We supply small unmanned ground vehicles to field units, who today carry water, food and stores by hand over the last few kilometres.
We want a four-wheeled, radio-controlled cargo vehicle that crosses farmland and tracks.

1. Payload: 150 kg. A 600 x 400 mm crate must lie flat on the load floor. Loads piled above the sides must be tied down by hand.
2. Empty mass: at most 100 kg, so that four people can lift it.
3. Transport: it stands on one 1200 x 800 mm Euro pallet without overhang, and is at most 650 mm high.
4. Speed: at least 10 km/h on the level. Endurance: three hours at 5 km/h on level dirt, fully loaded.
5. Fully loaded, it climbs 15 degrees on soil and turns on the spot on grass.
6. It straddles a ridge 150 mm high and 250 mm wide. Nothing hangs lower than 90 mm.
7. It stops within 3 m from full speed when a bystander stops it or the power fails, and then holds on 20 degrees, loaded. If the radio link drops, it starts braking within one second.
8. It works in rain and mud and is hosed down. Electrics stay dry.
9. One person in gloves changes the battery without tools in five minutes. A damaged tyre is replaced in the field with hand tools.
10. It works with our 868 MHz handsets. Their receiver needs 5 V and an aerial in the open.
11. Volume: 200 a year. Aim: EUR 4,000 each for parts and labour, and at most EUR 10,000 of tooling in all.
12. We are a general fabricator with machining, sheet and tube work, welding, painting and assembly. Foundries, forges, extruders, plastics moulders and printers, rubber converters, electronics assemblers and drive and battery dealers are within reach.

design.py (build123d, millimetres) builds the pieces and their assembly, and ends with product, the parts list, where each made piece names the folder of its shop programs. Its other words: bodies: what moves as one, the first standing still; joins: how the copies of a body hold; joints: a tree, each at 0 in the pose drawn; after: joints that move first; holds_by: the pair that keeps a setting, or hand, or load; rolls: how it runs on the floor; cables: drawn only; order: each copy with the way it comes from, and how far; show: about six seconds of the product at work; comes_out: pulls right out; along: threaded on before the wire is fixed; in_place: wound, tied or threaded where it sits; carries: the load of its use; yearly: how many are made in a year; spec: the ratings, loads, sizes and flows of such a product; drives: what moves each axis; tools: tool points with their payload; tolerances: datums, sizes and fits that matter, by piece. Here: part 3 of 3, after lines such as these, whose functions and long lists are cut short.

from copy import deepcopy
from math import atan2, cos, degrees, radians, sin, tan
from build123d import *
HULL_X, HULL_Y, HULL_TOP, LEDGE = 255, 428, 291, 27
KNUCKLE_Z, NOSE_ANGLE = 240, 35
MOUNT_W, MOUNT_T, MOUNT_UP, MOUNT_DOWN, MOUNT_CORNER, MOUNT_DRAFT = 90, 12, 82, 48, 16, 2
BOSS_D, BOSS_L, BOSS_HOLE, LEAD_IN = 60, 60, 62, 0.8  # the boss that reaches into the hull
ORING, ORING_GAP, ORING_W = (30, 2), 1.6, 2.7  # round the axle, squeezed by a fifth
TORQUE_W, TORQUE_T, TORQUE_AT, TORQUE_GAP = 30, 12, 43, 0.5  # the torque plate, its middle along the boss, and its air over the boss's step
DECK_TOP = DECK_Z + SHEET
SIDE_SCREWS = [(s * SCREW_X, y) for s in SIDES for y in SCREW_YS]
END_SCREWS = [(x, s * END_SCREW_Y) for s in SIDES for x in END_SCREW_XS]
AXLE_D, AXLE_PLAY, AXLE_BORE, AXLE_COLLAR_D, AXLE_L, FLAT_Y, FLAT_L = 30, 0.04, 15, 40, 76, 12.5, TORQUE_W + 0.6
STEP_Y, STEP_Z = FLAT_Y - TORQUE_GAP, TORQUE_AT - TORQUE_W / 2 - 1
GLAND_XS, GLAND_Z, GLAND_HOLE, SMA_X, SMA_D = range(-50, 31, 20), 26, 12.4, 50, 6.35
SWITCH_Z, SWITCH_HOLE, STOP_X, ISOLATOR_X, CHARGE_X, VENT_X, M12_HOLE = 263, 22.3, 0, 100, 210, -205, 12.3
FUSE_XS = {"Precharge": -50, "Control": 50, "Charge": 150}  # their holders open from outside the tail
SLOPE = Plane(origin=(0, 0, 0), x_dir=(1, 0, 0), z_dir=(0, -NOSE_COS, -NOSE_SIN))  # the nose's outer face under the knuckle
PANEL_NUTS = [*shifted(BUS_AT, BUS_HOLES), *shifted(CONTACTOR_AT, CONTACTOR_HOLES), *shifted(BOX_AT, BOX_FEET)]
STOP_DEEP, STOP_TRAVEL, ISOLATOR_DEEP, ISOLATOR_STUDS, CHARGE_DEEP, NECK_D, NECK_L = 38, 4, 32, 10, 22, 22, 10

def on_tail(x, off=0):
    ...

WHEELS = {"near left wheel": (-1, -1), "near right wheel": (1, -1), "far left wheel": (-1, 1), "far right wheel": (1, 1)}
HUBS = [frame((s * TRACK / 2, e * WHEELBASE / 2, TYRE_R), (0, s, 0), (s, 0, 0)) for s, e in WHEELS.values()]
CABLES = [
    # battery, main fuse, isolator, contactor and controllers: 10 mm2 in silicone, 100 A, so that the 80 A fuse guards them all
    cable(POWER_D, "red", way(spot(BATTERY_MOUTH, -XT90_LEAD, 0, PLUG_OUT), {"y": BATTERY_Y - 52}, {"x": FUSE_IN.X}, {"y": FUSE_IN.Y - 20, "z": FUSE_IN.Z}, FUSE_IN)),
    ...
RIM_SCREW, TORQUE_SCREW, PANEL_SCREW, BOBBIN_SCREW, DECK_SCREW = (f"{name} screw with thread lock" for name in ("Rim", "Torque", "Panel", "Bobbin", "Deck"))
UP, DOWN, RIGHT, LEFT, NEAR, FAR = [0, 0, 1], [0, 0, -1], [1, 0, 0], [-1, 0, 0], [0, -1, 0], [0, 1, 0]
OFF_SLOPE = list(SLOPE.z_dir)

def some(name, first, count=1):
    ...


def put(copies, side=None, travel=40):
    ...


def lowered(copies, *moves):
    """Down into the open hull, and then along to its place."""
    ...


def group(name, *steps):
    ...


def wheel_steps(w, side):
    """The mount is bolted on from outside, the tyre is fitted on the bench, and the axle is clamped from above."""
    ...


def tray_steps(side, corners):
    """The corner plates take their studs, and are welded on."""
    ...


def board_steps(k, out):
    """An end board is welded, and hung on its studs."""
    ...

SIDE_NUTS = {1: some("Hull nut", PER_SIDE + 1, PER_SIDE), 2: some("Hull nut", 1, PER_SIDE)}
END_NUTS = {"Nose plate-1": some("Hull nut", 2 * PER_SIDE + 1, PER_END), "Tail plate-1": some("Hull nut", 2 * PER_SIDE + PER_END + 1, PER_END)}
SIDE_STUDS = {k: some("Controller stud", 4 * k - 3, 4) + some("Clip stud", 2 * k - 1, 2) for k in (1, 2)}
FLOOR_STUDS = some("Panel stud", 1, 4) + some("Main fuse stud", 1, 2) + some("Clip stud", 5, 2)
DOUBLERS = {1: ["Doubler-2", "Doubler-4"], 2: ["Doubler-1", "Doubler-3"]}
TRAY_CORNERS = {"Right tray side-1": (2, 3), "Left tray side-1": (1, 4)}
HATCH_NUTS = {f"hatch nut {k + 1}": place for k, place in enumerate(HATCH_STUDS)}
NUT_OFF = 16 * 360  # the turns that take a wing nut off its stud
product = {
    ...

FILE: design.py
    "joints": [
        *[{"name": name, "type": "hinge", "on": "hull", "moves": name, "at": list(hub.position), "axis": RIGHT} for name, hub in zip(WHEELS, HUBS)],
        *[{"name": name, "type": "screw", "on": "hull", "moves": name, "at": list(place.position), "axis": list(Plane(place).z_dir), "pitch": 0.8, "range": [0, NUT_OFF], "comes_out": True}
          for name, place in HATCH_NUTS.items()],
        {"name": "hatch", "type": "slide", "on": "hull", "moves": "hatch", "at": [0, -HULL_Y, KNUCKLE_Z], "axis": NEAR, "range": [0, 100], "comes_out": True, "after": dict.fromkeys(HATCH_NUTS, NUT_OFF)},
        {"name": "stop button", "type": "slide", "on": "hull", "moves": "stop button", "at": list(on_tail(STOP_X).position), "axis": NEAR, "range": [0, STOP_TRAVEL], "holds_by": ["Stop button head-1", "Stop button-1"]},
        {"name": "isolator", "type": "hinge", "on": "hull", "moves": "isolator", "at": list(on_tail(ISOLATOR_X).position), "axis": FAR, "range": [0, 90], "holds_by": ["Isolator knob-1", "Isolator-1"]},
    ],
    # At 240 kg a 15 degree climb on soil asks 35 N m of a wheel, and a turn on the spot 47 at a grip of 0.7 and 67 at 1.0
    # The spring brakes give 8 x 8 = 64 N m at each wheel: three of them hold 240 kg on 20 degrees, and two stop it from 12 km/h in under 2 m
    "drives": [{"joint": name, "by": [f"Hub motor axle-{w}", f"Hub motor shell-{w}"], "rated": 40, "peak": 100, "speed": 1140, "brake": True} for w, name in enumerate(WHEELS, 1)],
    "rolls": {"along": NEAR, "wheels": [[name, f"Tyre-{w}"] for w, name in enumerate(WHEELS, 1)]},
    "tools": [{"on": "Deck-1", "at": [0, 0, DECK_TOP], "payload_kg": 150}],
    "carries": [{"on": ["Deck-1"], "newtons": 1500}],
    # Rails
    #   48 V (39 to 54.6), 80 A: battery -> main fuse, 170 mm from its plug -> isolator -> contactor -> both motor controllers, all by 10 mm2; minus returns by the bus bar
    #   48 V, 1.6 A while the brakes open: isolator -> 2.5 A control fuse -> control board J1 -> stop button (J2) -> contactor's coil (J3) and the four brakes (J4, J5, by the controllers' brake outputs)
    #   48 V, 0.5 A for two seconds at most: stop button -> precharge switch and resistor (J1.3) -> 0.16 A precharge fuse -> contactor's switched stud
    #   53.3 V, 5 A: charge socket -> 8 A charge fuse -> main fuse -> battery; it charges with the isolator open
    #   5 V, 0.5 A and 3.3 V: on the control board, for receiver (J6), microcontroller and CAN (J4, J5)
    #   5 V, 50 mA: each controller -> the Hall latches of its two motors
    # Each motor: a channel of its side's controller (50 A peak in the phases, 20 A from the battery) by the phase lead; its Hall latches, thermistor and brake (0.33 A to open) by the signal lead
    # The stop button breaks the supply of coil, precharge and brakes: the drives are cut and the springs brake, as they do after the isolator, a blown fuse or loss of radio
    # The controllers brake by regeneration. The pack is charged to 4.10 V a cell, which leaves it 140 Wh of room, and 20 A lift a cell to 4.21 V;
    # past that, or in a frozen pack, the control board drops the contactor and the spring brakes stop the vehicle
    "cables": CABLES,
    "tolerances": {"Axle mount": {"general": "ISO 2768-mK", "datums": [[0, MOUNT_UP / 2, 0], [0, -AXLE_D / 2, STEP_Z]],
                                  "features": [{"at": [0, -AXLE_D / 2, STEP_Z], "size": "H7", "ra": 1.6}, {"at": [0, AXLE_D / 2 + ORING_GAP, ORING_W - MOUNT_T - 1], "size": "H9", "ra": 1.6},
                                               {"at": [BOSS_D / 4, STEP_Y, TORQUE_AT], "place": 0.1}]}},
    "order": [
        *[step for k, (out, back) in ((1, (RIGHT, LEFT)), (2, (LEFT, RIGHT))) for step in
          [group(f"side {k}", put(f"Side plate-{k}"), put(DOUBLERS[k], back), put(SIDE_NUTS[k], DOWN, 15), put(SIDE_STUDS[k], out))]],
        group("nose", put("Nose plate-1"), put(some("Towing loop", 1, 2), NEAR), put(some("Loop weld", 1, 2), UP, 10), put(END_NUTS["Nose plate-1"], DOWN, 15), put(some("Hatch stud", 1, 2), FAR), put(some("Hatch stud", 3, 2), list(-SLOPE.z_dir))),
        group("tail", put("Tail plate-1"), put(some("Towing loop", 3, 2), FAR), put(some("Loop weld", 3, 2), UP, 10), put(END_NUTS["Tail plate-1"], DOWN, 15)),
        group("slide", put("Battery slide-1"), put(some("Slide bearer", 1, 2), DOWN)),
        put("Belly pan-1"), put(FLOOR_STUDS, DOWN), put("@slide", UP), put("@side 1", RIGHT), put(some("Crossmember", 1, 3), LEFT), put("@side 2", LEFT), put("@nose", NEAR), put("@tail", FAR),
        *[step for w, (side, _) in enumerate(WHEELS.values(), 1) for step in wheel_steps(w, side)],
        *[step for k, side in ((1, 1), (2, -1)) for step in (
            lowered(some("Cable clip", 2 * k - 1, 2), [-30 * side, 0, 0]), lowered(f"Motor controller-{k}", [-60 * side, 0, 0], [0, -120, 0]), lowered(some("Controller nut", 4 * k - 3, 4), [-50 * side, 0, 0]),
            lowered([f"Phase plug-{2 * k - 1}", f"Signal plug-{2 * k - 1}"], [0, 20 * side, 0], [-40 * side, 0, 0]), lowered([f"Phase plug-{2 * k}", f"Signal plug-{2 * k}"], [0, -20 * side, 0], [-40 * side, 0, 0]),
            lowered([f"Supply plug-{k}", f"CAN plug-{k}"], [-20 * side, 0, 0], [0, -50, 0]))],
        group("control box", put("Control box-1"), put(some("Gland", 1, len(GLAND_XS)), FAR), lowered(some("Gland nut", 1, len(GLAND_XS)), [0, -12, 0]),
              lowered("Aerial socket-1", [0, -14, 0]), put("Aerial nut-1", FAR),
              put("Control board-1", UP), put(some("Board screw", 1, 4), UP), put("Receiver-1", UP), put("Box lid-1", UP), put(some("Lid screw", 1, 4), UP)),
        group("panel", put("Power panel-1"), put(some("Panel nut", 1, len(PANEL_NUTS)), DOWN), put("Clip stud-7", DOWN), put(["Bus bar-1", "Contactor-1", "Cable clip-7"], UP), put("@control box", UP), put(some(PANEL_SCREW, 1, len(PANEL_NUTS)), UP, 60)),
        put(some("Rubber mount", 1, 4), UP), put("@panel", UP, 110), put(some(BOBBIN_SCREW, 1, 4), UP),
        lowered("Main fuse-1", [0, 0, 20], [0, -20, 0]), lowered(some("Cable clip", 5, 2)), put(some("Main fuse nut", 1, 2), UP), put("Aerial plug-1", FAR, 10),
        put(["Stop button-1", "Stop button head-1"], FAR, 50), put(["Isolator-1", "Isolator knob-1"], NEAR, 60), put("Switch nut-3", FAR),
        put(["Charge socket-1", "Vent-1", *[f"{name} fuse-1" for name in FUSE_XS]], FAR), put([*some("Switch nut", 1, 2), "Vent nut-1", *some("Fuse nut", 1, len(FUSE_XS))], NEAR, 45),
        lowered(some("Battery pad", 3, 2), [0, -60, 0]), lowered(some("Battery bumper", 1, 2), [0, 0, -10], [0, -40, 0]),
        put(some("Deck pad", 1, 3), UP), put("Deck gasket-1", UP), put(some("Deck spacer", 1, len(SIDE_SCREWS + END_SCREWS)), UP),
        group("deck", put("Deck-1"), put(some("Hose spigot", 1, 2), UP), put("Aerial-1") | {"in_place": "threaded"}), put("@deck", UP),
        group("right tray side", *tray_steps("Right tray side-1", TRAY_CORNERS["Right tray side-1"]), put("Name plate-1", UP), put(some("Rivet", 1, 2), UP)),
        group("left tray side", *tray_steps("Left tray side-1", TRAY_CORNERS["Left tray side-1"])),
        put("@right tray side", UP), put("@left tray side", UP), put(some(DECK_SCREW, 1, len(SIDE_SCREWS + END_SCREWS)), UP),
        *board_steps(1, NEAR), *board_steps(2, FAR),
        put(some("Hose clip", 1, 2), UP, 25), put("Hose-1") | {"in_place": "threaded"},  # the hose is drawn over the aerial, and pushed on its spigots
        group("hatch", put("Hatch-1"), put("Handle-1", OFF_SLOPE), put("Handle weld-1", list(SLOPE.y_dir)), put("Battery clamp-1", FAR), put(some("Battery pad", 1, 2), FAR)),
        put("Battery-1", NEAR, 480), put("Battery plug-1", NEAR, 100),
        put("Hatch gasket-1", NEAR), put(some("Hatch spacer", 1, 2), NEAR), put(some("Hatch spacer", 3, 2), OFF_SLOPE),
        put("@hatch", NEAR, 100), put(some("Hatch wing nut", 1, 2), NEAR), put(some("Hatch wing nut", 3, 2), OFF_SLOPE),
        put(["Papers-1", "Carton-1"], UP, 130), put("Bag-1", UP, 130), put("Stand-1", UP, 130),
        *[step for kind, count in (("Cross", 4), ("Long", 3)) for k in range(1, count + 1) for step in (put(f"{kind} buckle-{k}", UP), put(f"{kind} strap-{k}") | {"in_place": "threaded"})],
    ],
    "show": [{"move": {"isolator": 90}, "seconds": 0.5}, {"move": {"roll": 1200}, "seconds": 2.5}, {"move": {"roll": 0}, "seconds": 2.5}, {"move": {"stop button": STOP_TRAVEL}, "seconds": 0.5}],
    "spec": {"grams": 90000,
             "size": [942, 754, None], "volts": 48, "watts": 390, "run_hours": 3, "use": "vehicle, outdoor"},
}
